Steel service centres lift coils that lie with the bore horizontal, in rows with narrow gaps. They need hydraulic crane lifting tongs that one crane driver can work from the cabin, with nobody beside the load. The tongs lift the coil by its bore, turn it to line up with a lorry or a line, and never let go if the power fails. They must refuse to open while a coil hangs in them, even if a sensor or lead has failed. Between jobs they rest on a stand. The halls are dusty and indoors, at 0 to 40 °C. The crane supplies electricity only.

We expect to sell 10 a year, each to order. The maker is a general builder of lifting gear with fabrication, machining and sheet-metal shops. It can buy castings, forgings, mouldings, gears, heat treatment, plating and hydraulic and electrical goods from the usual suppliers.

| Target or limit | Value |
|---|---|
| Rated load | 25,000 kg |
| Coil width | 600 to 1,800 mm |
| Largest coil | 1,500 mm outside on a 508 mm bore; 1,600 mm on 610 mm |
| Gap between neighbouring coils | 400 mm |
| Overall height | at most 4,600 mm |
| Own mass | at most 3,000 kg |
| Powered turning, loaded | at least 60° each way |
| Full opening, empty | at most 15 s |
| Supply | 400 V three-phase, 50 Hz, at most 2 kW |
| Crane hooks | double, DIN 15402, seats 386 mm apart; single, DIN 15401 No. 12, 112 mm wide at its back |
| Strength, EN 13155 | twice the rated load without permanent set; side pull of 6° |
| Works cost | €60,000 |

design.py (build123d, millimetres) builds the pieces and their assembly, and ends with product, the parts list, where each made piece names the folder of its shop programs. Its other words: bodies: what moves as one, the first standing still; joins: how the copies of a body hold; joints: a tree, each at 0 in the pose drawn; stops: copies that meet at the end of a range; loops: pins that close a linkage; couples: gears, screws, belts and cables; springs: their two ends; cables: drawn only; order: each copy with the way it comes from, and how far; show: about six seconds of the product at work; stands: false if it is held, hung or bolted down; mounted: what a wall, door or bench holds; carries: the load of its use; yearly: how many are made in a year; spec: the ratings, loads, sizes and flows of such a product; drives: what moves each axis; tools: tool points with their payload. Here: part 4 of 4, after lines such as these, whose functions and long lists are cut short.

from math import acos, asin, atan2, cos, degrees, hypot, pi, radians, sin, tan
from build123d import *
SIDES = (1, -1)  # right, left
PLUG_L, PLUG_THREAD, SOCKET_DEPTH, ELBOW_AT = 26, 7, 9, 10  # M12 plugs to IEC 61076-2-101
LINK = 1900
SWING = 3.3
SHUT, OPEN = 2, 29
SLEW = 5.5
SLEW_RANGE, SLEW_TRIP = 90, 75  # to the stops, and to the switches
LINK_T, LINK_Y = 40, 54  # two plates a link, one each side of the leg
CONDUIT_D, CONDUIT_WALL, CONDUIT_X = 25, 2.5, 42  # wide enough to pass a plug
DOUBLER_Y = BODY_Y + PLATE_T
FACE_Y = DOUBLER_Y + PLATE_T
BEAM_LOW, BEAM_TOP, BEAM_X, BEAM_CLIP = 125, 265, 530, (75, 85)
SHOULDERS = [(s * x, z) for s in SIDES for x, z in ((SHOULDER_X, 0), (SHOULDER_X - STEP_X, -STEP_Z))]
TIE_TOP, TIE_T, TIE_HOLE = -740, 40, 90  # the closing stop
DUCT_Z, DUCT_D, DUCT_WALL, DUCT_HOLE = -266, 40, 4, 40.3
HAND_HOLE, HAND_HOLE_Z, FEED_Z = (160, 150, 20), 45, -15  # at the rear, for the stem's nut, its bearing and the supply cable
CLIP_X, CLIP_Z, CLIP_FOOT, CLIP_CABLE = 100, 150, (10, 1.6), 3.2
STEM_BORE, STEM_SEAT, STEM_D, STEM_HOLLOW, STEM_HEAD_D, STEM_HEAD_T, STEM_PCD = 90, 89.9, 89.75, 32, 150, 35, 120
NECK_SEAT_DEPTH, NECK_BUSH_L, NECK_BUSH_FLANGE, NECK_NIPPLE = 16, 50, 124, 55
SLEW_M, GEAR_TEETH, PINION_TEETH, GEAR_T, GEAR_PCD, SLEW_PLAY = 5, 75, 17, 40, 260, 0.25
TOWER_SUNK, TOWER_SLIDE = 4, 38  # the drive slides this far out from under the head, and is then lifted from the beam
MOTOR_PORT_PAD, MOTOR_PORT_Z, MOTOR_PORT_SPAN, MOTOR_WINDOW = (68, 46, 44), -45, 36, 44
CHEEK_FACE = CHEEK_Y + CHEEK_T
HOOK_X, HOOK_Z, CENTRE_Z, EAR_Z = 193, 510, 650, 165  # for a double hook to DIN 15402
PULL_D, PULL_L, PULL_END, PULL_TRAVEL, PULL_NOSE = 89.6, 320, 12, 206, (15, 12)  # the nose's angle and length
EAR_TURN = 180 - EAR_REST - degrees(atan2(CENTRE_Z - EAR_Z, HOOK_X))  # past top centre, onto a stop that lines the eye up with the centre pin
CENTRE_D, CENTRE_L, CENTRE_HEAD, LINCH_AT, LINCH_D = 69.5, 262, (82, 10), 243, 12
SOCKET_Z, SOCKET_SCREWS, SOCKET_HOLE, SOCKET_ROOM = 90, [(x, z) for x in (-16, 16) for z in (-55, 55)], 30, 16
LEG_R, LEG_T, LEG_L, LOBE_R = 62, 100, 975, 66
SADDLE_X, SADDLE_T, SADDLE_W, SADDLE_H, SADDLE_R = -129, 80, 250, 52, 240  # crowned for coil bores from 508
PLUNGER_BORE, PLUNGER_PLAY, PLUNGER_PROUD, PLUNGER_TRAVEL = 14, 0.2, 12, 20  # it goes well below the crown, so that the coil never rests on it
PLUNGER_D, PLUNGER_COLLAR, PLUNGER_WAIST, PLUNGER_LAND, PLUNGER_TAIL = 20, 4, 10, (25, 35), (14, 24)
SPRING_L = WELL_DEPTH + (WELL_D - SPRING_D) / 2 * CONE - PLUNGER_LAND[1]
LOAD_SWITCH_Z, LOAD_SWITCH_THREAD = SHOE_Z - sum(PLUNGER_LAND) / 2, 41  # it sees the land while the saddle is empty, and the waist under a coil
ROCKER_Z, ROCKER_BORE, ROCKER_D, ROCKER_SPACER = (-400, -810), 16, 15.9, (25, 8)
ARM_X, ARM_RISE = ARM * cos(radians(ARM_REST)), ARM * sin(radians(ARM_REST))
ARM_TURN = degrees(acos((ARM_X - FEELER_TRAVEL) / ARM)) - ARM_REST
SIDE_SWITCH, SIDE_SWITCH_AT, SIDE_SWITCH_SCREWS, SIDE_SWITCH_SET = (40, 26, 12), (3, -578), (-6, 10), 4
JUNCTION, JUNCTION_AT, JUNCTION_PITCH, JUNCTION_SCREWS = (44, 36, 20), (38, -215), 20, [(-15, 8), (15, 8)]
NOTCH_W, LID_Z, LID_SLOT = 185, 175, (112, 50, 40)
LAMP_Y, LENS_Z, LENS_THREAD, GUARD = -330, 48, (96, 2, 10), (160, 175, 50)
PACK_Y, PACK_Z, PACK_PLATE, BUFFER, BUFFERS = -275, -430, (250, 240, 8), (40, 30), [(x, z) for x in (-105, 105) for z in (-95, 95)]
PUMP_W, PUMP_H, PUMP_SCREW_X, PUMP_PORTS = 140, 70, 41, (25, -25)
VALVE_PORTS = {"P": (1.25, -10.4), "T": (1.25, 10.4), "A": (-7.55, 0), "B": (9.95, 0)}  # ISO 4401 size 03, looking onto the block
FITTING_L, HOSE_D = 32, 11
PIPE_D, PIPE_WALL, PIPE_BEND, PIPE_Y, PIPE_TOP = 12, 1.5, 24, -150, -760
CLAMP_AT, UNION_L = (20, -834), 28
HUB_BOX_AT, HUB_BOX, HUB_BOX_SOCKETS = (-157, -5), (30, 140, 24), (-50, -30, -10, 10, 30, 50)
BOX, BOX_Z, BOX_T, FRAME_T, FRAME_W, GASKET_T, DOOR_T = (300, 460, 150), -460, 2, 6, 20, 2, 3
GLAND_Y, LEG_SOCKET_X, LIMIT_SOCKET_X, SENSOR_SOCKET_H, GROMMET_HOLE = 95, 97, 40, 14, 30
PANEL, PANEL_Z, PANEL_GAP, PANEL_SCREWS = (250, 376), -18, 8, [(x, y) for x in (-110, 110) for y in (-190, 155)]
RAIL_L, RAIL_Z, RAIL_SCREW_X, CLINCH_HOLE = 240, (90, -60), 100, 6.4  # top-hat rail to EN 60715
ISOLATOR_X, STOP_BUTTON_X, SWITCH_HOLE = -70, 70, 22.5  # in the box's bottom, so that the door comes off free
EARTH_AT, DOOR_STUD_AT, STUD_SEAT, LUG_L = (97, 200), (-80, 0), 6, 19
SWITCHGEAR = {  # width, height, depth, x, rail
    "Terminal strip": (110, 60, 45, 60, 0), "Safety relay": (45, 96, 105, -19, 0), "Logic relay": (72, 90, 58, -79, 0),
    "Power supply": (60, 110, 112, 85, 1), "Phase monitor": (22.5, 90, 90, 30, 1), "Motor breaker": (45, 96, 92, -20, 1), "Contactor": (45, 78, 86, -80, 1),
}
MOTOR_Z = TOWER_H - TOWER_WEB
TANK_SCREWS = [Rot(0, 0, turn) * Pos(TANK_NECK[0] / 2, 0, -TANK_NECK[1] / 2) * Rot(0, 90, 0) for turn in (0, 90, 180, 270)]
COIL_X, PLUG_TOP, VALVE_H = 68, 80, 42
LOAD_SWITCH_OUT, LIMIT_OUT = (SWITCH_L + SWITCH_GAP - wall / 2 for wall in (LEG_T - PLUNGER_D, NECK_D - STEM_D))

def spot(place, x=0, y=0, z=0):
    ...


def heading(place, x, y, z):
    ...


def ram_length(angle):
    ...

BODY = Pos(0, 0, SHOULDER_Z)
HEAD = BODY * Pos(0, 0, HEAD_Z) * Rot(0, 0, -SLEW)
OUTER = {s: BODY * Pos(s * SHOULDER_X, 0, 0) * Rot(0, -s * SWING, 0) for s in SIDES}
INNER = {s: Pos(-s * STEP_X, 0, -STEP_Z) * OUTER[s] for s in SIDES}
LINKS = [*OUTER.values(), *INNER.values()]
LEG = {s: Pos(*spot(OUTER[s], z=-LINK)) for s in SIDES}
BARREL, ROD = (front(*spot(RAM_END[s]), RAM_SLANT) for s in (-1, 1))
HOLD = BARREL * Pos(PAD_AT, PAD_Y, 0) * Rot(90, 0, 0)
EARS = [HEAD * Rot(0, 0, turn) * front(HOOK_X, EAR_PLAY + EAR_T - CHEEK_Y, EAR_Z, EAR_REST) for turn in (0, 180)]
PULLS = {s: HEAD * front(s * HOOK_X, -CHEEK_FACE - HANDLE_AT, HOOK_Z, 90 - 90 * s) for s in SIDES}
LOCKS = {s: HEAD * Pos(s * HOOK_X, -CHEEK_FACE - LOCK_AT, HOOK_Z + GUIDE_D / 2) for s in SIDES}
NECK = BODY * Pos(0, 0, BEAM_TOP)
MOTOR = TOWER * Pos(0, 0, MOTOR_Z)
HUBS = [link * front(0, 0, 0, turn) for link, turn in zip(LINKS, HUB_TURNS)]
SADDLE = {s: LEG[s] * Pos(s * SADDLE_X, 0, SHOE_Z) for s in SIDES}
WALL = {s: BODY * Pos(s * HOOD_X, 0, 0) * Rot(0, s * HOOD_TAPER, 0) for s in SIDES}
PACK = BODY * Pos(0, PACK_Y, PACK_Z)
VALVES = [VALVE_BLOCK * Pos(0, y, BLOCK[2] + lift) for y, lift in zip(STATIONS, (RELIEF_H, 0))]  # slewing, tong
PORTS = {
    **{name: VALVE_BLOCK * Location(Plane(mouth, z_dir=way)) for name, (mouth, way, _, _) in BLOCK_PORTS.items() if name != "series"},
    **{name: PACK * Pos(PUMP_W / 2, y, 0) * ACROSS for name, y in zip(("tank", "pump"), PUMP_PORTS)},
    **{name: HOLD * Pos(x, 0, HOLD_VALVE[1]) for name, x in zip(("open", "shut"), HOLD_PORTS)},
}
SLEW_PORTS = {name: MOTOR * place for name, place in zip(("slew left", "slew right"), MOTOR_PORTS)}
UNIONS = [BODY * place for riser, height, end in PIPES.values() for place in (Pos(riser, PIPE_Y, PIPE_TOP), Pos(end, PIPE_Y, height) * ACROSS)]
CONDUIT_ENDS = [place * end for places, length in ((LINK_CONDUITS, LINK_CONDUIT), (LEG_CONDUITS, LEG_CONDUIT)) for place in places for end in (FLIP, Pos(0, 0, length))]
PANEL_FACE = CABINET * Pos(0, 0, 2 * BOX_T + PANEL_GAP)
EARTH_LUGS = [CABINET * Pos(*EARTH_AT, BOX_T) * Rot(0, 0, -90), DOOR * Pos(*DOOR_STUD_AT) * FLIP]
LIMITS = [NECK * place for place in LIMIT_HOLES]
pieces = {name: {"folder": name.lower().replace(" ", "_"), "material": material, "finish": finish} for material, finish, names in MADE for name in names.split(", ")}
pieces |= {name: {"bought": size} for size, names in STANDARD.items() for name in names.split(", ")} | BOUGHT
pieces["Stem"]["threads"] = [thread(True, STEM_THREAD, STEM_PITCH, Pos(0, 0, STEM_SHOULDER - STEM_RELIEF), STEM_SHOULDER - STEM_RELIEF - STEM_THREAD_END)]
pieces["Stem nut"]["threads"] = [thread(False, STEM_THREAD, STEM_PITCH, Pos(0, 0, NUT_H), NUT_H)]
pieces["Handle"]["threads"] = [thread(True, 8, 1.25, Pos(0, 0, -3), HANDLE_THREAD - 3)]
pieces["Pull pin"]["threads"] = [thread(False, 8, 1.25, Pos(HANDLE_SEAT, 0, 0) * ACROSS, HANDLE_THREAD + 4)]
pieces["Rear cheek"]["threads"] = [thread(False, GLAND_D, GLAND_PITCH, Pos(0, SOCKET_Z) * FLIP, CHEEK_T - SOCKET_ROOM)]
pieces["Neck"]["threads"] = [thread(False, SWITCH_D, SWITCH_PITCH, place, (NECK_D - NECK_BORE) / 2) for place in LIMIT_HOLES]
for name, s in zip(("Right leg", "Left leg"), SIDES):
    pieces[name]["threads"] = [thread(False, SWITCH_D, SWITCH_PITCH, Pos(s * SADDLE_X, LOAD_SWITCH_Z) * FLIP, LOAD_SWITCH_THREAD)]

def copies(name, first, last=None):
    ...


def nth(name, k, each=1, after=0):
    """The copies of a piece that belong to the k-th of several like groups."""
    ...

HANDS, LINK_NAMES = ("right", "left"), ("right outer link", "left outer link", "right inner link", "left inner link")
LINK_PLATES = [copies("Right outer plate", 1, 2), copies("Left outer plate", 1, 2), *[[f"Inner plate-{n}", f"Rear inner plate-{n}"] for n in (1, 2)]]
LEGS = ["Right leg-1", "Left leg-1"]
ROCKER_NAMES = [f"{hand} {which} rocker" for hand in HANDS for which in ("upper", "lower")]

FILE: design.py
HEAD_WELDED = ["Head disc-1", "Front cheek-1", "Rear cheek-1", *copies("Head rib", 1, 4), *copies("Ear rest", 1, 2), *copies("Ear stop", 1, 2), "Right guide tube-1", "Left guide tube-1"]

bodies = {
    "head": HEAD_WELDED,
    "body": [
        "Cross beam-1", "Swivel post-1", "Pinion guard-1", "Front plate-1", "Rear plate-1", "Front doubler-1", "Rear doubler-1", "Tie plate-1", "Cable duct-1", "Neck-1", "Neck seal-1", "Grease nipple-1",
        "Bearing housing washer-1", "Pinion housing-1", "Slewing motor-1", "Hood front-1", "Hood lid-1", "Hood mesh-1", "Rating plate-1", "Lamp guard-1", "Lamp base-1",
        "Lamp lens-1", "Pack plate-1", "Pump block-1", "Pump motor-1", "Oil tank-1", "Breather-1", "Level glass-1", "Pressure switch-1", "Valve block-1", "Port plug-1",
        "Upper pipe-1", "Lower pipe-1", "Clamp screw-1", "Distributor-1", "Box shell-1", "Box top-1", "Box bottom-1", "Box frame-1", "Box gasket-1", "Box door-1",
        "Isolator handle-1", "Isolator-1", "Stop button-1", "Stop contacts-1", "Grommet-1", "Supply gland-2", "Panel-1", *[name + "-1" for name in SWITCHGEAR],
        "Relief plate-1", "Slewing valve-1", "Tong valve-1", "Earth screw-1", "Earth stud-1", "Earth nut-1", *copies("Switch nut", 3, 4),
        *[copy for name, count in {
            "Stop block": 4, "Hood lug": 4, "Bush": 8, "Neck bush": 2, "Neck screw": 6, "Housing screw": 4, "Motor screw": 4, "Hood side": 2, "Rivet": 4, "Hood bolt": 4,
            "Lock nut": 2, "Buffer": 4, "Buffer nut": 4, "Pack bolt": 2, "Block screw": 4, "Long valve screw": 4, "Valve screw": 4, "Hose fitting": 8, "Motor fitting": 2, "Pipe union": 4,
            "Pipe clamp": 2, "Distributor screw": 2, "Cable plug": 10, "Door screw": 8, "Sensor socket": 4, "Gland nut": 4, "Panel spacer": 4, "Panel screw": 4, "Clinch nut": 4,
            "Slewing switch": 2, "Switch plug": 2, "Cable clip": 2, "Clip screw": 2, "Earth lug": 2, "Sealing washer": 8,
            "Rail": 2, "Rail screw": 4, "Pump motor screw": 4, "Tank screw": 4}.items() for copy in copies(name, 1, count)]],
    "pinion": ["Slewing motor shaft-1", "Pinion-1", "Pinion washer-1", "Pinion screw-1"],
    "pump rotor": ["Pump motor shaft-1", "Pump coupling-1", "Pump shaft-1"],
    "barrel": ["Cylinder barrel-1", "Holding valve-1", *copies("Holding valve screw", 1, 4), *copies("Hose fitting", 9, 10)],
    "rod": ["Cylinder rod-1"],
    "centre pin": ["Centre pin-1"],
    "linch pin": ["Linch pin-1"],
}
joins = [
    *[[a, b, "weld"] for a, b in [
        ("Front cheek-1", "Head disc-1"), ("Rear cheek-1", "Head disc-1"), ("Right guide tube-1", "Front cheek-1"), ("Left guide tube-1", "Front cheek-1"),
        *[(rib, other) for k, face in enumerate(("Front cheek-1", "Rear cheek-1")) for rib in nth("Head rib", k, 2) for other in (face, "Head disc-1")],
        *[(rest, face) for rest in copies("Ear rest", 1, 2) for face in ("Front cheek-1", "Rear cheek-1")],
        ("Ear stop-1", "Front cheek-1"), ("Ear stop-2", "Rear cheek-1"), ("Swivel post-1", "Cross beam-1"), ("Pinion guard-1", "Pinion housing-1"),
        *[(between, plate) for between in ("Cross beam-1", "Tie plate-1", "Cable duct-1") for plate in ("Front plate-1", "Rear plate-1")],
        ("Front doubler-1", "Front plate-1"), ("Rear doubler-1", "Rear plate-1"), *[(block, "Cross beam-1") for block in copies("Stop block", 1, 4)],
        *zip(copies("Hood lug", 1, 4), ("Front doubler-1", "Front plate-1") * 2),
        *[(wall, other) for wall in copies("Hood side", 1, 2) for other in ("Hood front-1", "Hood lid-1")],
        ("Hood lid-1", "Hood front-1"), ("Hood mesh-1", "Hood front-1"), ("Lamp guard-1", "Hood lid-1"),
        *[(part, "Box shell-1") for part in ("Box top-1", "Box bottom-1", "Box frame-1")], ("Box frame-1", "Box top-1"), ("Box frame-1", "Box bottom-1")]],
    *[[bush, f"{('Front', 'Rear')[k % 2]} {layer}-1", "press"] for k, bush in enumerate(copies("Bush", 1, 8)) for layer in ("plate", "doubler")],
    *[[part, "Neck-1", "press"] for part in (*copies("Neck bush", 1, 2), "Neck seal-1")],
    *[[rivet, plate, "stake"] for rivet in copies("Rivet", 1, 4) for plate in ("Rating plate-1", "Hood front-1")],
    *[[end, "Stem-1", "press"] for end in copies("Stem sleeve", 1, 2)],
    ["Gear dowel-1", "Head disc-1", "press"], ["Grommet-1", "Box shell-1", "snap"], ["Earth stud-1", "Box door-1", "press"],
    *[[nut, "Panel-1", "press"] for nut in copies("Clinch nut", 1, 4)],
    *[[name + "-1", f"Rail-{rail + 1}", "snap"] for name, (*_, rail) in SWITCHGEAR.items()],
    *[[union, pipe, "crimp"] for k, pipe in enumerate(("Upper pipe-1", "Lower pipe-1")) for union in nth("Pipe union", k, 2)],
    *[[pipe, "Pipe clamp-1", "clamp"] for pipe in ("Upper pipe-1", "Lower pipe-1")],
]
FRONT, BACK, ABOVE, BELOW, RIGHT, LEFT = [0, -1, 0], [0, 1, 0], [0, 0, 1], [0, 0, -1], [1, 0, 0], [-1, 0, 0]
LINCH_OUT = 220
HEAD_FRONT, HEAD_BACK = heading(HEAD, *FRONT), heading(HEAD, *BACK)
joints = [
    # The slewing switches cut the drive 15 degrees before the dogs meet the post; a full coil runs on for 13 of them
    {"name": "swivel", "type": "hinge", "on": "head", "moves": "body", "at": spot(NECK), "axis": ABOVE, "range": [-SLEW_RANGE - SLEW, SLEW_RANGE - SLEW]},
    {"name": "pinion", "type": "hinge", "on": "body", "moves": "pinion", "at": spot(MOTOR), "axis": ABOVE},
    {"name": "pump", "type": "hinge", "on": "body", "moves": "pump rotor", "at": spot(PACK), "axis": ABOVE},
    *[{"name": name, "type": "hinge", "on": "body", "moves": name, "at": spot(link), "axis": (FRONT, BACK)[k % 2]} for k, (name, link) in enumerate(zip(LINK_NAMES, LINKS))],
    {"name": "cylinder eye", "type": "hinge", "on": "left outer link", "moves": "barrel", "at": spot(BARREL), "axis": FRONT},
    {"name": "opening", "type": "slide", "on": "barrel", "moves": "rod", "at": spot(ROD), "axis": heading(ROD, *RIGHT),
     "range": [ram_length(angle) - ram_length(SWING) for angle in (SHUT, OPEN)]},
    {"name": "centre pin", "type": "slide", "on": "head", "moves": "centre pin", "at": spot(HEAD, z=CENTRE_Z), "axis": HEAD_FRONT, "range": [0, CENTRE_L + 10],
     "comes_out": True, "after": {"linch pin": LINCH_OUT}},
    {"name": "linch pin", "type": "slide", "on": "centre pin", "moves": "linch pin", "at": spot(HEAD, 0, LINCH_AT - CHEEK_FACE, CENTRE_Z), "axis": ABOVE, "range": [0, LINCH_OUT],
     "loose": True},  # its balls lock it until its button is pressed
]
loops = [{"between": ["rod", "right outer link"], "at": spot(ROD), "axis": FRONT}]
stops = [{"joint": "opening", "at": ram_length(angle) - ram_length(SWING), "between": pair}
         for angle, pair in ((SHUT, ["Inner plate-1", "Tie plate-1"]), (OPEN, ["Right outer plate-1", "Stop block-1"]))]
stops += [{"joint": "swivel", "at": -s * SLEW_RANGE - SLEW, "between": ["Swivel post-1", dog]} for s, dog in zip(SIDES, copies("Swivel dog", 1, 2))]
springs = []

for k, (name, plates) in enumerate(zip(LINK_NAMES, LINK_PLATES)):
    n, hub, spacers = k + 1, f"Hub-{k + 1}", nth("Link spacer", k, 2)
    welded = [*[(part, plate) for part in (hub, *spacers) for plate in plates], (f"Front eye-{n}", plates[0]), (f"Rear eye-{n}", plates[1])]
    pressed = [(f"Spring pin-{n}", f"Rear eye-{n}")]
    kept = [f"Shoulder pin-{n}", f"Hub screw-{n}", f"Knee pin-{n}", f"Grease nipple-{n + 1}", f"Grease nipple-{n + 5}"]
    if k < 2:
        welded += [*zip(nth("Cylinder boss", k, 2), plates), (f"Link conduit-{n}", plates[1])]
        pressed += [(f"Small spring pin-{n}", f"Cylinder boss-{2 * n}"), *[(end, f"Link conduit-{n}") for end in nth("Conduit sleeve", k, 2)]]
        kept += [f"Cylinder pin-{n}", f"Grease nipple-{n + 9}"]
    else:
        pressed += [(dowel, part) for j, dowel in enumerate(nth("Sector dowel", k - 2, 4)) for part in (plates[j // 2], f"Sector-{k - 1}")]
        kept += [f"Angled nipple-{k - 1}"]
    joins += [[*pair, "weld"] for pair in welded] + [[*pair, "press"] for pair in pressed]
    bodies[name] = [*dict.fromkeys(copy for pair in welded + pressed for copy in pair), *kept]

for k, (s, hand) in enumerate(zip(SIDES, HANDS)):
    n, outward = k + 1, [0, -s, 0]
    leg_name, feeler, plunger, pull, lock, ear = (f"{hand} {what}" for what in ("leg", "feeler", "plunger", "pull pin", "lock pin", "ear"))
    bodies[leg_name] = [LEGS[k], *nth("Bush", k, 4, 8), *nth("Leg conduit", k, 2), *nth("Conduit sleeve", k, 4, 4), *nth("Saddle screw", k, 4), *nth("Switch screw", k, 2),
                        *nth("Toe rib", k, 2), *nth("Junction screw", k, 2), *nth("Cable plug", k, 3, 10),
                        *[f"{part}-{n}" for part in ("Saddle", "Plunger spring", "Load switch", "Switch nut", "Angled plug", "Side switch", "Leg junction")]]
    bodies[feeler], bodies[lock] = [f"Feeler-{n}", *nth("Feeler stud", k, 4)], [f"Lock pin-{n}"]
    bodies[plunger], bodies[pull], bodies[ear] = [f"Plunger-{n}"], [f"Pull pin-{n}", f"Handle-{n}"], [f"Ear-{n}", f"Ear boss-{n}"]
    for j in (2 * k, 2 * k + 1):
        bodies[ROCKER_NAMES[j]] = [f"Rocker shaft-{j + 1}", *[copy for part in ("Swing arm", "Rocker spacer", "Arm washer", "Arm bolt") for copy in nth(part, j, 2)]]
    joins += [*[[bush, LEGS[k], "press"] for bush in nth("Bush", k, 4, 8)], *[[part, LEGS[k], "weld"] for part in (*nth("Leg conduit", k, 2), *nth("Toe rib", k, 2))],
              *[[stud, f"Feeler-{n}", "weld"] for stud in nth("Feeler stud", k, 4)], [f"Ear boss-{n}", f"Ear-{n}", "weld"],
              *[[end, conduit, "press"] for j, conduit in enumerate(nth("Leg conduit", k, 2)) for end in nth("Conduit sleeve", 2 * k + j, 2, 4)]]
    upper, lower = ROCKER_NAMES[2 * k:2 * k + 2]
    studs = [spot(LEG[s], -s * ARM_X, 0, z + ARM_RISE) for z in ROCKER_Z]
    joints += [
        {"name": f"{hand} knee", "type": "hinge", "on": f"{hand} outer link", "moves": leg_name, "at": spot(LEG[s]), "axis": outward},
        {"name": feeler, "type": "hinge", "on": leg_name, "moves": upper, "at": spot(LEG[s], z=ROCKER_Z[0]), "axis": [0, s, 0], "range": [0, ARM_TURN], "holds_by": "load"},
        {"name": lower, "type": "hinge", "on": leg_name, "moves": lower, "at": spot(LEG[s], z=ROCKER_Z[1]), "axis": [0, s, 0]},
        {"name": f"{hand} feeler stud", "type": "hinge", "on": upper, "moves": feeler, "at": studs[0], "axis": outward},
        {"name": plunger, "type": "slide", "on": leg_name, "moves": plunger, "at": spot(SADDLE[s]), "axis": BELOW, "range": [0, PLUNGER_TRAVEL]},
        {"name": lock, "type": "slide", "on": "head", "moves": lock, "at": spot(LOCKS[s]), "axis": ABOVE, "range": [0, LINCH_OUT], "loose": True},  # locked by its balls
        {"name": pull, "type": "turn-slide", "on": "head", "moves": pull, "at": spot(PULLS[s]), "axis": HEAD_FRONT,
         "range": {"turn": sorted([0, s * 90]), "slide": [0, PULL_TRAVEL]}, "after": {lock: LINCH_OUT, pull + ".turn": s * 90}},
        {"name": ear, "type": "hinge", "on": "head", "moves": ear, "at": spot(EARS[k]), "axis": heading(EARS[k], *ABOVE), "range": [0, EAR_TURN], "holds_by": "hand",
         "after": {"linch pin": LINCH_OUT, "centre pin": CENTRE_L + 10, **{f"{h} lock pin": LINCH_OUT for h in HANDS},
                   **{f"{h} pull pin.{how}": v for h, t in zip(HANDS, SIDES) for how, v in (("turn", t * 90), ("slide", PULL_TRAVEL))}}},
    ]
    loops += [{"between": [leg_name, f"{hand} inner link"], "at": spot(INNER[s], z=-LINK), "axis": FRONT}, {"between": [feeler, lower], "at": studs[1], "axis": FRONT}]
    stops += [{"joint": feeler, "at": at, "between": [f"Feeler-{n}", LEGS[k]]} for at in (0, ARM_TURN)]
    stops += [{"joint": plunger, "at": 0, "between": [f"Plunger-{n}", f"Saddle-{n}"]}, {"joint": plunger, "at": PLUNGER_TRAVEL, "between": [f"Plunger-{n}", LEGS[k]]},
              {"joint": ear, "at": 0, "between": [f"Ear-{n}", f"Ear rest-{n}"]}, {"joint": ear, "at": EAR_TURN, "between": [f"Ear-{n}", f"Ear stop-{n}"]}]
    springs.append({"copy": f"Plunger spring-{n}", "from": [leg_name, spot(SADDLE[s], z=-PLUNGER_LAND[1] - SPRING_L)], "to": [plunger, spot(SADDLE[s], z=-PLUNGER_LAND[1])]})


def cable(d, finish, *legs):
    """A cable along corners, with bends of three diameters. Each leg is a body, its frame and the corners in that frame."""
    corners = [(body, Vector(spot(frame, *corner))) for body, frame, *points in legs for corner in points]
    ways = [(b - a).normalized() for (_, a), (_, b) in zip(corners, corners[1:])]
    through = [(*corners[0], ways[0])]
    for (body, corner), into, out in zip(corners[1:], ways, ways[1:]):
        reach = 3.05 * d * tan(radians(into.get_angle(out)) / 2)
        through += [(body, corner - into * reach, into), (body, corner + out * reach, out)]
    through.append((*corners[-1], ways[-1]))
    kept = [b for a, b in zip([None] + through, through) if a is None or (b[1] - a[1]).length > 1.5]
    return {"d": d, "finish": finish, "through": [[body, list(at), list(way)] for body, at, way in kept]}


def hose(start, *corners, end, on="body"):
    """A hose from one fitting's mouth to another's; it leaves each in line."""
    return cable(HOSE_D, "black rubber", ("body", start, (0, 0, 0), (0, 0, 35)), ("body", BODY, *corners), (on, end, (0, 0, 35), (0, 0, 0)))


def wire(*corners, d=4):
    """Cores inside the control box; z counts from the panel."""
    return cable(d, "dark blue plastic", ("body", PANEL_FACE, *corners))


def earth(*corners):
    return cable(3, "#9ab52e plastic", ("body", PANEL_FACE, *corners))


def terminal(name, end, x=0, out=0):
    """A point over (end 1) or under (end -1) a device on its rail."""
    _, height, _, at, rail = SWITCHGEAR[name]
    return at + x, RAIL_Z[rail] + end * (height / 2 + out), 22


def jumper(a, end_a, x_a, b, end_b, x_b, y):
    first, last = terminal(a, end_a, x_a), terminal(b, end_b, x_b)
    return wire(first, (first[0], y, first[2]), (last[0], y, last[2]), last)


MOUTH = {name: place * Pos(0, 0, FITTING_L) for name, place in (PORTS | SLEW_PORTS).items()}
UPPER_IN, UPPER_OUT, LOWER_IN, LOWER_OUT = (union * Pos(0, 0, UNION_L) for union in UNIONS)
GLAND_Z, TOP_Y, LANE_Y = GLAND_Y - 2 * BOX_T - PANEL_GAP, BOX[1] / 2, 17
DOOR_Z, SWITCH_Y = BOX[2] + FRAME_T + GASKET_T - 0.3 - 2 * BOX_T - PANEL_GAP, 27 - TOP_Y
EARTH_ENDS = [spot(PANEL_FACE.inverse() * lug, 0, -LUG_L, 2) for lug in EARTH_LUGS]
SLEW_PORT_Z = BEAM_TOP - TOWER_SUNK + MOTOR_Z + MOTOR_PORT_Z
SOCKETS = [(HUB_BOX_AT[0], -FACE_Y - HUB_BOX[2] - PLUG_L, HUB_BOX_AT[1] + z) for z in HUB_BOX_SOCKETS]
COILS = [spot(BODY.inverse() * valve, s * COIL_X, 0, PLUG_TOP) for valve in reversed(VALVES) for s in SIDES]

# Supply: 400 V three-phase, 4 A, from the crane: socket, gland, cable down the stem, terminal strip, isolator, motor breaker, contactor, pump motor (1.5 kW, 3.4 A).
#   The phase monitor and the power supply are fed ahead of the breaker. The same cable, which is rated for torsion, brings earth and the cabin's open, close and
#   slew signals, the two channels of the cabin's emergency stop and its reset, and takes the hoist enable back to the crane.
#   Earth goes from the terminal strip to the rails, to the box and body, to the door, and in its cable to the motor; the socket earths the head.
# Safety: 24 V, 5 A, from the power supply through the safety relay. The cabin's stop, or the button on the box, which is for the fitter, opens it on two channels;
#   that drops the contactor and all four coils until the reset. Each load switch has two inputs of its own there, and is on only while its saddle is empty.
#   The relay feeds the opening coil only while both are on, so a dead switch, a cut lead or a lost supply blocks opening. It lets the hoist lift at full speed
#   when both are on, or both are off with the feelers pressed; one alone is a coil on one toe or a fault, and leaves only lowering and the lamp.
# Control: the logic relay drives the contactor through the phase monitor's contact, and the coils (1.25 A each, one at a time) and the lamp through the trunk cable
#   and the distributor. Its inputs are the four signals, the pressure switch, the two side switches in series, which end closing, and the two slewing switches.
#   These are on while they see the stem's round; beyond them the tong is only inched on to its stops. Each leg's switches plug into a junction under its knee.
# Oil: pump (100 bar), slewing valve, tong valve, tank, in thermoplastic hoses DN6 for 190 bar. At rest the slewing valve shuts the motor's ports, and the
#   relief plate brakes it; the tong valve vents both hoses, so that the holding valve on the barrel shuts both sides of the piston. Its check locks the
#   rod side, and with it the legs against opening, until pump pressure on the opening line lifts it. Its counterbalance keeps the empty tong open
#   (44 bar at most) and gives way at 120 bar, so that a coil's weight can draw the legs further onto its faces, where the check then keeps them.
cables = [
    hose(MOUTH["pump"], (137, -300, 152), end=MOUTH["P"]),
    hose(MOUTH["tank"], (137, -250, -114), end=MOUTH["T"]),
    hose(MOUTH["B2"], (-122, -200, -620), (-125, PIPE_Y, -690), end=LOWER_IN),
    hose(MOUTH["A2"], (122, -200, -560), (80, -172, -630), (-95, -165, -630), end=UPPER_IN),
    hose(MOUTH["A1"], (106, -190, SLEW_PORT_Z), end=MOUTH["slew right"]),
    hose(MOUTH["B1"], (-117, -176, 140), (118, -171, 140), (118, -171, SLEW_PORT_Z - 30), end=MOUTH["slew left"]),
    hose(UPPER_OUT, (248, PIPE_Y, -894), (20, PIPE_Y, -894), (20, 0, -894), (20, 0, TIE_TOP + 20), end=MOUTH["open"], on="barrel"),
    hose(LOWER_OUT, (203, -185, -904), (-20, -185, -904), (-20, 0, -904), (-20, 0, TIE_TOP + 20), end=MOUTH["shut"], on="barrel"),
    cable(13, "black rubber", ("head", HEAD, (0, CHEEK_FACE, SOCKET_Z), (0, 0, SOCKET_Z), (0, 0, STEM_HEAD_T)),
          ("body", BODY, (0, 0, FEED_Z), (0, DOUBLER_Y + GLAND_Y, FEED_Z), (0, DOUBLER_Y + GLAND_Y, BOX_Z + TOP_Y - 10))),
    cable(9, "black rubber", ("body", PANEL_FACE, terminal("Contactor", -1), terminal("Contactor", -1, out=45), (-137, -144, 22), (-137, 194, 22), (7, 194, 22)),
          ("body", BODY, (-7, -168, DUCT_Z), (-100, -168, DUCT_Z), (-100, PACK_Y + 45, DUCT_Z))),
    cable(8, "grey rubber", ("body", PANEL_FACE, terminal("Terminal strip", 1, -40), (20, 150, 22), (-7, 194, 30)),
          ("body", BODY, (7, -173, DUCT_Z), (7, -173, -105), (HUB_BOX_AT[0], -173, -105), (HUB_BOX_AT[0], -173, HUB_BOX_AT[1] - HUB_BOX[1] / 2))),
    *[cable(5, "grey rubber", ("body", BODY, start, (start[0], y, start[2]), (coil[0], y, coil[2]), coil))
      for start, coil, y in zip(SOCKETS[1:], COILS, (-320, -335, -360, -375))],
    cable(5, "grey rubber", ("body", BODY, SOCKETS[0], (-157, -235, SOCKETS[0][2]), (-145, -235, -360), (-140, PACK_Y + PUMP_PORTS[0], PACK_Z), (-112, PACK_Y + PUMP_PORTS[0], PACK_Z))),
    cable(5, "grey rubber", ("body", BODY, SOCKETS[5], (-157, LAMP_Y, SOCKETS[5][2]), (-60, LAMP_Y, 110), (0, LAMP_Y, 110), (0, LAMP_Y, LID_Z - 16))),
    wire((0, TOP_Y - 10, GLAND_Z), (0, 185, GLAND_Z), (45, 160, 22), terminal("Terminal strip", 1, -15), d=8),
    wire(terminal("Terminal strip", -1, 45), (105, LANE_Y + 15, 22), (137, LANE_Y + 15, 22), (137, SWITCH_Y, 22), (137, SWITCH_Y, GLAND_Z), (22 - ISOLATOR_X, SWITCH_Y, GLAND_Z), d=5),
    wire((-22 - ISOLATOR_X, SWITCH_Y, GLAND_Z), (15, SWITCH_Y, GLAND_Z), (-20, -165, 22), terminal("Motor breaker", -1), d=5),
    earth(terminal("Terminal strip", 1, -2), (58, 175, 22), (58, EARTH_AT[1], EARTH_ENDS[0][2]), EARTH_ENDS[0]),
    earth(terminal("Terminal strip", -1, 20), (80, 28, 22), (80, 28, DOOR_Z - 12), (80, -190, DOOR_Z - 12), (DOOR_STUD_AT[0], -190, DOOR_Z - 2), EARTH_ENDS[1]),  # a loop for the door
    jumper("Motor breaker", 1, 0, "Contactor", 1, 10, 4),
    jumper("Motor breaker", -1, 12, "Phase monitor", -1, -4, -126),
    jumper("Phase monitor", -1, 5, "Power supply", -1, 0, -133),
    jumper("Power supply", 1, 0, "Safety relay", -1, 5, LANE_Y + 6),
    jumper("Phase monitor", 1, 0, "Logic relay", -1, 25, LANE_Y - 2),
    jumper("Logic relay", -1, 10, "Contactor", 1, -14, LANE_Y + 6),
    jumper("Safety relay", 1, 0, "Logic relay", 1, 20, 154),
    jumper("Terminal strip", -1, -30, "Logic relay", -1, -10, LANE_Y + 12),
    wire((22 - STOP_BUTTON_X, SWITCH_Y, GLAND_Z), (-25, SWITCH_Y, GLAND_Z), (-25, -150, 114), (-25, LANE_Y + 5, 114), (-20, LANE_Y + 5, 50), (-20, RAIL_Z[0] - 48, 50)),
]
PLUG_END, SOCKET_BACK = BOX_Z + TOP_Y + SENSOR_SOCKET_H + PLUG_L, TOP_Y - 10
for s, limit, terminal_x in zip(SIDES, LIMITS, (80, 95)):
    tail, clip_y, x = LIMIT_OUT + PLUG_L, FACE_Y + CLIP_CABLE, s * LIMIT_SOCKET_X
    cables += [
        cable(4, "grey rubber", ("body", limit, (0, 0, tail), (0, 0, tail + 12)),
              ("body", BODY, (s * CLIP_X, clip_y, BEAM_TOP + NECK_NIPPLE), (s * CLIP_X, clip_y, -20), (x, DOUBLER_Y + GLAND_Y, -110), (x, DOUBLER_Y + GLAND_Y, PLUG_END))),
        wire((-x, SOCKET_BACK, GLAND_Z), (-x, 200, GLAND_Z), (-x, 175 + 3 * s, 110), (terminal_x, 175 + 3 * s, 110), (terminal_x, 150, 35), (terminal_x, RAIL_Z[0] + 30, 35))]
for s, hand, terminal_x in zip(SIDES, HANDS, (-33, -5)):
    conduit_y, link_y, plug_y = (LEG_T + CONDUIT_D) / 2, LINK_Y + LINK_T + CONDUIT_D / 2, (LEG_T + JUNCTION[2]) / 2
    elbow_y, reach, x = LEG_T / 2 + LOAD_SWITCH_OUT + ELBOW_AT, JUNCTION[1] / 2 + PLUG_L, s * LEG_SOCKET_X
    outward = lambda *points: [(s * px, py, pz) for px, py, pz in points]
    leads = {1: [(SADDLE_X + PLUG_L, elbow_y, LOAD_SWITCH_Z), (-90, elbow_y, LOAD_SWITCH_Z), (-50, conduit_y, LOAD_SWITCH_Z), (CONDUIT_X + 3, conduit_y, LOAD_SWITCH_Z)],
             -1: [(SIDE_SWITCH_AT[0] + SIDE_SWITCH[0] / 2, plug_y - 2, SIDE_SWITCH_AT[1]), (CONDUIT_X - 3, plug_y - 2, SIDE_SWITCH_AT[1])]}
    for way, lead in leads.items():
        plug_x, plug_z = JUNCTION_AT[0] + way * JUNCTION_PITCH / 2, JUNCTION_AT[1] - reach
        cables.append(cable(4, "grey rubber", (f"{hand} leg", LEG[s], *outward(*lead, (*lead[-1][:2], plug_z - 32), (plug_x, plug_y, plug_z - 8), (plug_x, plug_y, plug_z)))))
    cables += [
        cable(  # steel-braided; it bulges at the knee and arches over the shoulder pin, which leaves slack for the whole swing
            8, "grey rubber", (f"{hand} leg", LEG[s], *outward(*[(JUNCTION_AT[0], plug_y, JUNCTION_AT[1] + reach + z) for z in (0, 20)], (CONDUIT_X - 10, 150, -95))),
            (f"{hand} outer link", OUTER[s], *outward((CONDUIT_X - 10, 150, 70 - LINK), (CONDUIT_X, link_y, 130 - LINK), (CONDUIT_X, link_y, -220), (CONDUIT_X - 10, 200, -170), (0, 200, 20))),
            ("body", BODY, (x, DOUBLER_Y + GLAND_Y, 20), (x, DOUBLER_Y + GLAND_Y, PLUG_END))),
        wire((-x, SOCKET_BACK, GLAND_Z), (-x, 155, GLAND_Z), (terminal_x, 155, 60), (terminal_x, RAIL_Z[0] + 48, 60))]


def put(what, way=None, travel=80):
    step = {"put": [what] if isinstance(what, str) else list(what)}
    return step | {"from": list(way), "travel": travel} if way else step


def led(what, *moves):
    """Brought in along several straight moves, listed from its place outward."""
    return put(what) | {"path": [list(move) for move in moves]}


def group(name, *steps):
    return {"group": name, "steps": list(steps)}


def out_of(place, length=1):
    return heading(place, 0, 0, length)


def sleeved(first, count):
    return [led(f"Conduit sleeve-{j + 1}", out_of(CONDUIT_ENDS[j], 12), (0, 40, 0)) for j in range(first, first + count)]


def link_steps(k):
    """Hub and spacers join the two plates in a jig. The eyes are welded in last, on one ground mandrel that the jig holds parallel to the hub.
    The cylinder's bosses, or the sector and its plates, are then drilled in line."""
    (first, second), n, s = LINK_PLATES[k], k + 1, SIDES[k % 2]
    eyes = [put(f"Front eye-{n}", FRONT), put(f"Rear eye-{n}", BACK)]
    if k >= 2:
        dowels = nth("Sector dowel", k - 2, 4)
        return [group(LINK_NAMES[k], put(second), put(f"Hub-{n}", FRONT), put(f"Sector-{k - 1}", FRONT, 160), put(nth("Link spacer", k, 2), FRONT), put(first, FRONT),
                      *eyes, put(dowels[:2], FRONT, 100), put(dowels[2:], BACK, 100))]
    bosses = nth("Cylinder boss", k, 2)
    return [
        group(f"front half {n}", put(first), put(bosses[0], BACK)),
        group(LINK_NAMES[k], put(second), put(bosses[1], FRONT), put(f"Hub-{n}", FRONT), put(nth("Link spacer", k, 2), FRONT), put(f"@front half {n}", FRONT),
              put(f"Link conduit-{n}", BACK), *eyes, *sleeved(2 * k, 2),
              *([put("@cylinder", RIGHT, 200), put("Cylinder pin-2", FRONT, 220), put("Small spring pin-2", heading(OUTER[s], *BELOW), 70)] if k == 1 else [])),
    ]


def leg_steps(k):
    n, s, plugs = k + 1, SIDES[k], nth("Cable plug", k, 3, 10)
    arms = lambda part, way: nth(part, k, 4)[way > 0::2]
    return [
        group(f"feeler {n}", put(f"Feeler-{n}"), put(arms("Feeler stud", -1), FRONT), put(arms("Feeler stud", 1), BACK)),
        group(f"leg {n}", put(LEGS[k]), put([*nth("Leg conduit", k, 2), *nth("Toe rib", k, 2)], BACK), *sleeved(4 + 4 * k, 4),
              put(nth("Bush", k, 4, 8)[0::2], FRONT), put(nth("Bush", k, 4, 8)[1::2], BACK),
              put(f"Plunger spring-{n}", ABOVE), put(f"Plunger-{n}", ABOVE), put(f"Saddle-{n}", ABOVE), put(nth("Saddle screw", k, 4), ABOVE),
              put(f"Load switch-{n}", BACK), put(f"Switch nut-{n}", BACK), put(f"Angled plug-{n}", BACK), put(f"Side switch-{n}", BACK), put(nth("Switch screw", k, 2), BACK),
              put(f"Leg junction-{n}", BACK), put(nth("Junction screw", k, 2), BACK), put(plugs[:2], BELOW, 15), put(plugs[2], ABOVE, 15),
              led(f"@feeler {n}", (0, 0, 40), (-s * 150, 0, 0)), put(nth("Rocker shaft", k, 2), FRONT, 150),
              *[put(arms(part, way), (0, way, 0)) for part in ("Rocker spacer", "Swing arm", "Arm washer", "Arm bolt") for way in (-1, 1)]),
    ]


def shoulder_steps(n, way, far_nipple):
    """The n-th link's shoulder pin, the screw that keeps it, and its nipples."""
    return [put(f"Shoulder pin-{n}", way, 350), put(f"Hub screw-{n}", heading(HUBS[n - 1], *RIGHT), 90), put(f"Grease nipple-{n + 1}", way, 40), put(far_nipple, [-v for v in way], 40)]


def knee_steps(n):
    across = heading(LINKS[n - 1], SIDES[(n - 1) % 2] * (-1 if n > 2 else 1), 0, 0)
    return [put(f"Knee pin-{n}", FRONT, 260), put(f"Spring pin-{n}", across, 110), put(f"Grease nipple-{n + 5}", FRONT, 40)]


order = [
    # Body. Each plate is welded to its doubler and bored with it, lying flat; the two walls are then welded to the beam on four mandrels.
    group("front wall", put("Front plate-1"), put("Front doubler-1", FRONT)), group("rear wall", put("Rear plate-1"), put("Rear doubler-1", BACK)),
    put("Cross beam-1"), put(copies("Stop block", 1, 4), BELOW), put("Swivel post-1", ABOVE), put("@rear wall", BACK), put("Tie plate-1", FRONT, 220), put("Cable duct-1", FRONT, 260),
    put("@front wall", FRONT), put(copies("Hood lug", 1, 4), FRONT),
    *[led(f"Bush-{2 * k + j + 1}", (0, -way * 70, 0), (0, 0, -60 if z == 0 else -10), (x / abs(x) * 400, 0, 0)) for k, (x, z) in enumerate(SHOULDERS) for j, way in enumerate((-1, 1))],
    # Swivel. The slewing drive is changed with the head on: its four screws are undone, and it is slid outward and lifted.
    group("neck", put("Neck-1"), put("Neck bush-1", ABOVE), put("Neck bush-2", BELOW), put("Neck seal-1", ABOVE), put("Grease nipple-1", BACK)),
    put("@neck", ABOVE), put(copies("Neck screw", 1, 6), ABOVE),
    group("slewing drive", put("Pinion housing-1"), put("Pinion guard-1", ABOVE), put(["Slewing motor-1", "Slewing motor shaft-1"], BELOW, 260), put(copies("Motor screw", 1, 4), ABOVE, 140),
          put("Pinion-1", ABOVE, 120), put("Pinion washer-1", ABOVE, 120), put("Pinion screw-1", ABOVE, 120)),
    put("@slewing drive", ABOVE, 120), put(copies("Housing screw", 1, 4), ABOVE),
    # The cheeks are bored flat; they and the guide tubes are welded on mandrels through their pin bores.
    group("gear", put("Slewing gear-1"), put(copies("Swivel dog", 1, 2), ABOVE)),
    group("head", put("Head disc-1"), put("Front cheek-1", ABOVE), put(["Ear stop-1", *copies("Ear rest", 1, 2)], HEAD_BACK), put("Rear cheek-1", HEAD_BACK), put("Ear stop-2", HEAD_FRONT, 30),
          put(copies("Head rib", 1, 4), ABOVE), put(["Right guide tube-1", "Left guide tube-1"], HEAD_FRONT),
          put("Gear dowel-1", BELOW), put("@gear", BELOW), put(copies("Gear screw", 1, 6), BELOW),
          put("Stem-1", ABOVE, 1250), put(copies("Stem screw", 1, 4), ABOVE), put("Stem sleeve-1", ABOVE), put("Stem sleeve-2", BELOW),
          put("Supply gland-1", HEAD_FRONT, 30), put("Cable guard-1", ABOVE, 800), put(copies("Guard screw", 1, 2), ABOVE)),
    put("@head", ABOVE, 470),
    *[put(copy, out_of(place), 50) for n, place in enumerate(LIMITS, 1) for copy in (f"Slewing switch-{n}", f"Switch nut-{n + 2}", f"Switch plug-{n}")],
    put(copies("Cable clip", 1, 2), BACK), put(copies("Clip screw", 1, 2), BACK),
    led(["Bearing housing washer-1", "Bearing shaft washer-1"], (0, 0, -160), (600, 0, 0)),
    group("nut", put("Stem nut-1"), put("Nut seal-1", ABOVE)),
    led("@nut", (0, 0, -120), (600, 0, 0)),
    led("Keeper-3", (0, 0, -60), (600, 0, 0)), put(copies("Keeper bolt", 5, 6), BELOW, 40),
    # Ears and hook pins
    *[step for n, ear in enumerate(EARS, 1) for step in (
        group(f"ear {n}", put(f"Ear-{n}"), put(f"Ear boss-{n}", out_of(ear, -1))), put(f"@ear {n}", heading(ear, 1, 0.5, 0), 400), put(f"Ear spacer-{n}", heading(ear, 1, 0.5, 0), 400))],
    put(copies("Ear pin", 1, 2), HEAD_FRONT, 270), put(copies("Keeper", 1, 2), ABOVE), put(copies("Keeper bolt", 1, 4), HEAD_BACK),
    put("Centre pin-1", HEAD_FRONT, 280), put("Linch pin-1", ABOVE, 100),
    put(copies("Pull pin", 1, 2), HEAD_FRONT, 550), *[put(f"Handle-{n}", heading(PULLS[s], *RIGHT)) for n, s in enumerate(SIDES, 1)],
    put(copies("Tube cap", 1, 2), HEAD_FRONT), put(copies("Cap screw", 1, 2), ABOVE), put(copies("Lock pin", 1, 2), ABOVE, 140),
    put("Supply socket-1", HEAD_BACK), put(copies("Socket screw", 1, 4), HEAD_BACK),
    # Linkage
    *link_steps(2), put("@right inner link", RIGHT, 500), *shoulder_steps(3, BACK, "Angled nipple-1"),
    *link_steps(3), put("@left inner link", LEFT, 500), *shoulder_steps(4, BACK, "Angled nipple-2"),
    group("cylinder", put(["Cylinder barrel-1", "Cylinder rod-1"]), put("Holding valve-1", out_of(HOLD)), put(copies("Holding valve screw", 1, 4), out_of(HOLD)),
          put(copies("Hose fitting", 9, 10), out_of(HOLD))),
    *link_steps(1), led("@left outer link", out_of(OUTER[-1], -70), (-800, 0, 0)), *shoulder_steps(2, FRONT, "Grease nipple-11"),
    *link_steps(0), led("@right outer link", out_of(OUTER[1], -70), (400, 0, 0)), *shoulder_steps(1, FRONT, "Grease nipple-10"),
    put("Cylinder pin-1", FRONT, 220), put("Small spring pin-1", heading(OUTER[1], *BELOW), 70),
    *[step for k in range(2) for step in (*leg_steps(k), put(f"@leg {k + 1}", BELOW, 300), *knee_steps(k + 1), *knee_steps(k + 3))],
    # Hydraulics
    group("valve block", put("Valve block-1"), put("Port plug-1", BELOW), *[put(f"Hose fitting-{n}", out_of(place)) for n, place in enumerate(PORTS.values(), 1) if n <= 6]),
    put("@valve block", FRONT), put(copies("Block screw", 1, 4), FRONT), put(["Relief plate-1", "Tong valve-1"], FRONT), put("Slewing valve-1", FRONT),
    put([*copies("Long valve screw", 1, 4), *copies("Valve screw", 1, 4)], FRONT, 100),
    put("Distributor-1", FRONT), put(copies("Distributor screw", 1, 2), FRONT), put(copies("Cable plug", 1, 6), FRONT),
    put(copies("Motor fitting", 1, 2), FRONT),
    put(copies("Buffer", 1, 4), FRONT),
    group("power pack", put(["Pump block-1", "Pump shaft-1"]), put("Pump coupling-1", ABOVE), put(["Pump motor-1", "Pump motor shaft-1"], ABOVE),
          put(copies("Pump motor screw", 1, 4), BELOW, 200), put("Oil tank-1", BELOW, 220),
          *[put(f"Tank screw-{n}", out_of(place)) for n, place in enumerate(TANK_SCREWS, 1)], led("Breather-1", (0, 0, 15), (-60, 0, 0)), put("Level glass-1", FRONT), put("Pressure switch-1", LEFT),
          put(copies("Hose fitting", 7, 8), RIGHT), put("Pack plate-1", BACK), put(copies("Pack bolt", 1, 2), BACK)),
    put("@power pack", FRONT), *[led(nth("Buffer nut", k, 2), (0, -25, 0), (-s * 100, 0, 0)) for k, s in enumerate(SIDES)],
    *[group(name, put(name.capitalize() + "-1"), put(f"Pipe union-{2 * k + 1}", ABOVE), put(f"Pipe union-{2 * k + 2}", RIGHT)) for k, name in enumerate(("upper pipe", "lower pipe"))],
    put("Pipe clamp-1", FRONT), put("@upper pipe", FRONT), put("@lower pipe", FRONT), put("Pipe clamp-2", FRONT), put("Clamp screw-1", FRONT),

    # Control box
    group("box", put("Box shell-1"), put("Box top-1", ABOVE), put("Box bottom-1", BELOW), put("Box frame-1", BACK), put("Grommet-1", BACK),
          put(["Supply gland-2", *copies("Sensor socket", 1, 4)], ABOVE), put(["Lock nut-2", *copies("Gland nut", 1, 4)], BELOW, 30)),
    group("panel", put("Panel-1"), put(copies("Clinch nut", 1, 4), FRONT), put(copies("Rail", 1, 2), BACK), put(copies("Rail screw", 1, 4), BACK),
          put([name + "-1" for name in SWITCHGEAR], BACK)),
    put("@box", BACK), put(copies("Panel spacer", 1, 4), BACK, 180), put("@panel", BACK, 180), put(copies("Panel screw", 1, 4), BACK, 180),
    put(copies("Cable plug", 7, 10), ABOVE, 30), put("Earth lug-1", BACK, 180), put("Earth screw-1", BACK, 180),
    led(["Isolator-1", "Stop contacts-1"], (0, 0, 24), (0, 100, 0)), put(["Isolator handle-1", "Stop button-1"], BELOW),
    group("door", put("Box door-1"), put("Earth stud-1", BACK), put("Earth lug-2", FRONT), put("Earth nut-1", FRONT)),
    put("Box gasket-1", BACK), put("@door", BACK), put(copies("Sealing washer", 1, 8), BACK), put(copies("Door screw", 1, 8), BACK),
    # Hood
    group("hood", put("Hood front-1"), put("Hood mesh-1", BACK), put(copies("Hood side", 1, 2), BACK), put("Hood lid-1", ABOVE), put("Lamp guard-1", ABOVE),
          put("Rating plate-1", FRONT), put(copies("Rivet", 1, 4), FRONT), led(["Lamp base-1", "Lamp lens-1"], (0, 0, 17), (0, 200, 0)), put("Lock nut-1", BELOW)),
    put("@hood", FRONT, 300), *[put(nth("Hood bolt", k, 2), heading(WALL[s], s, 0, 0)) for k, s in enumerate(SIDES)],
]
RELIEF = 100
OIL_WAYS = [
    *[(spot(start, z=-3), spot(end, z=-3)) for start, end in ((UPPER_IN, UPPER_OUT), (LOWER_IN, LOWER_OUT))],
    *[(spot(MOUTH[name], z=-3), spot(VALVES[k], *VALVE_PORTS[name[0]], 3)) for name, k in (("P", 0), ("A1", 0), ("B1", 0), ("T", 1), ("A2", 1), ("B2", 1))],
    (spot(VALVES[0], *VALVE_PORTS["T"], 3), spot(VALVES[1], *VALVE_PORTS["P"], 3)),
]
OPEN_STROKE = ram_length(OPEN) - ram_length(SWING)
product = {
    "name": "Hydraulic coil tong, 25 t, parallel linkage",
    "yearly": 10,
    "pieces": pieces,
    "bodies": bodies,
    "joins": joins,
    "joints": joints,
    "loops": loops,
    "stops": stops,
    "springs": springs,
    "couples": [
        {"follows": "pinion", "drive": "swivel", "ratio": GEAR_TEETH / PINION_TEETH, "between": ["Pinion-1", "Slewing gear-1"]},
        {"follows": "left inner link", "drive": "right inner link", "ratio": 1, "between": ["Sector-2", "Sector-1"]},
    ],
    # The cylinder moves only the empty tong (8.8 kN at most). It is kept too weak to open the legs under a full coil, even if the load switches fail.
    "drives": [  # neither has a friction brake: the double holding valve and the shut slewing valve hold them both ways
        {"joint": "opening", "by": ["Cylinder barrel-1", "Cylinder rod-1"], "rated": 19600, "peak": 19600, "speed": 34, "brake": True},  # 100 bar, 4 L/min
        {"joint": "swivel", "by": ["Slewing motor-1", "Slewing motor shaft-1"], "rated": 1100, "peak": 1170, "speed": 12, "brake": True},  # 55 bar, 4 L/min
    ],
    "tools": [{"on": f"Saddle-{k + 1}", "at": spot(SADDLE[s], z=SADDLE_H), "payload_kg": 12500} for k, s in enumerate(SIDES)],
    "carries": [{"on": ["Saddle-1", "Saddle-2"], "newtons": 245000}],
    "cables": cables,
    "order": order,
    "show": [
        {"move": {"opening": OPEN_STROKE, "pump": 1440}, "seconds": 2},
        {"move": {"swivel": 60, "pump": 2520}, "seconds": 1.5},
        {"move": {"opening": 150, "pump": 3240}, "seconds": 1.2},
        {"move": {"right feeler": ARM_TURN, "left feeler": ARM_TURN}, "seconds": 0.3},
        {"move": {"right plunger": PLUNGER_PROUD, "left plunger": PLUNGER_PROUD}, "seconds": 0.3},
        {"move": {"swivel": -SLEW, "pump": 4320}, "seconds": 1.5},
    ],
    "stands": False,
    "mounted": ["Front cheek-1", "Rear cheek-1"],  # the head hangs on the crane's hook by its pull pins
    "spec": {
        "grams": 2600000,
        "volts": 400,
        "watts": 1500,
        "loads": [{"in": copy, "bar": RELIEF} for copy in ("Valve block-1", "Upper pipe-1", "Lower pipe-1")],
        "flows": [{"of": "oil", "bar": RELIEF, "in": start, "out": end, "bore": 5} for start, end in OIL_WAYS],
    },
}
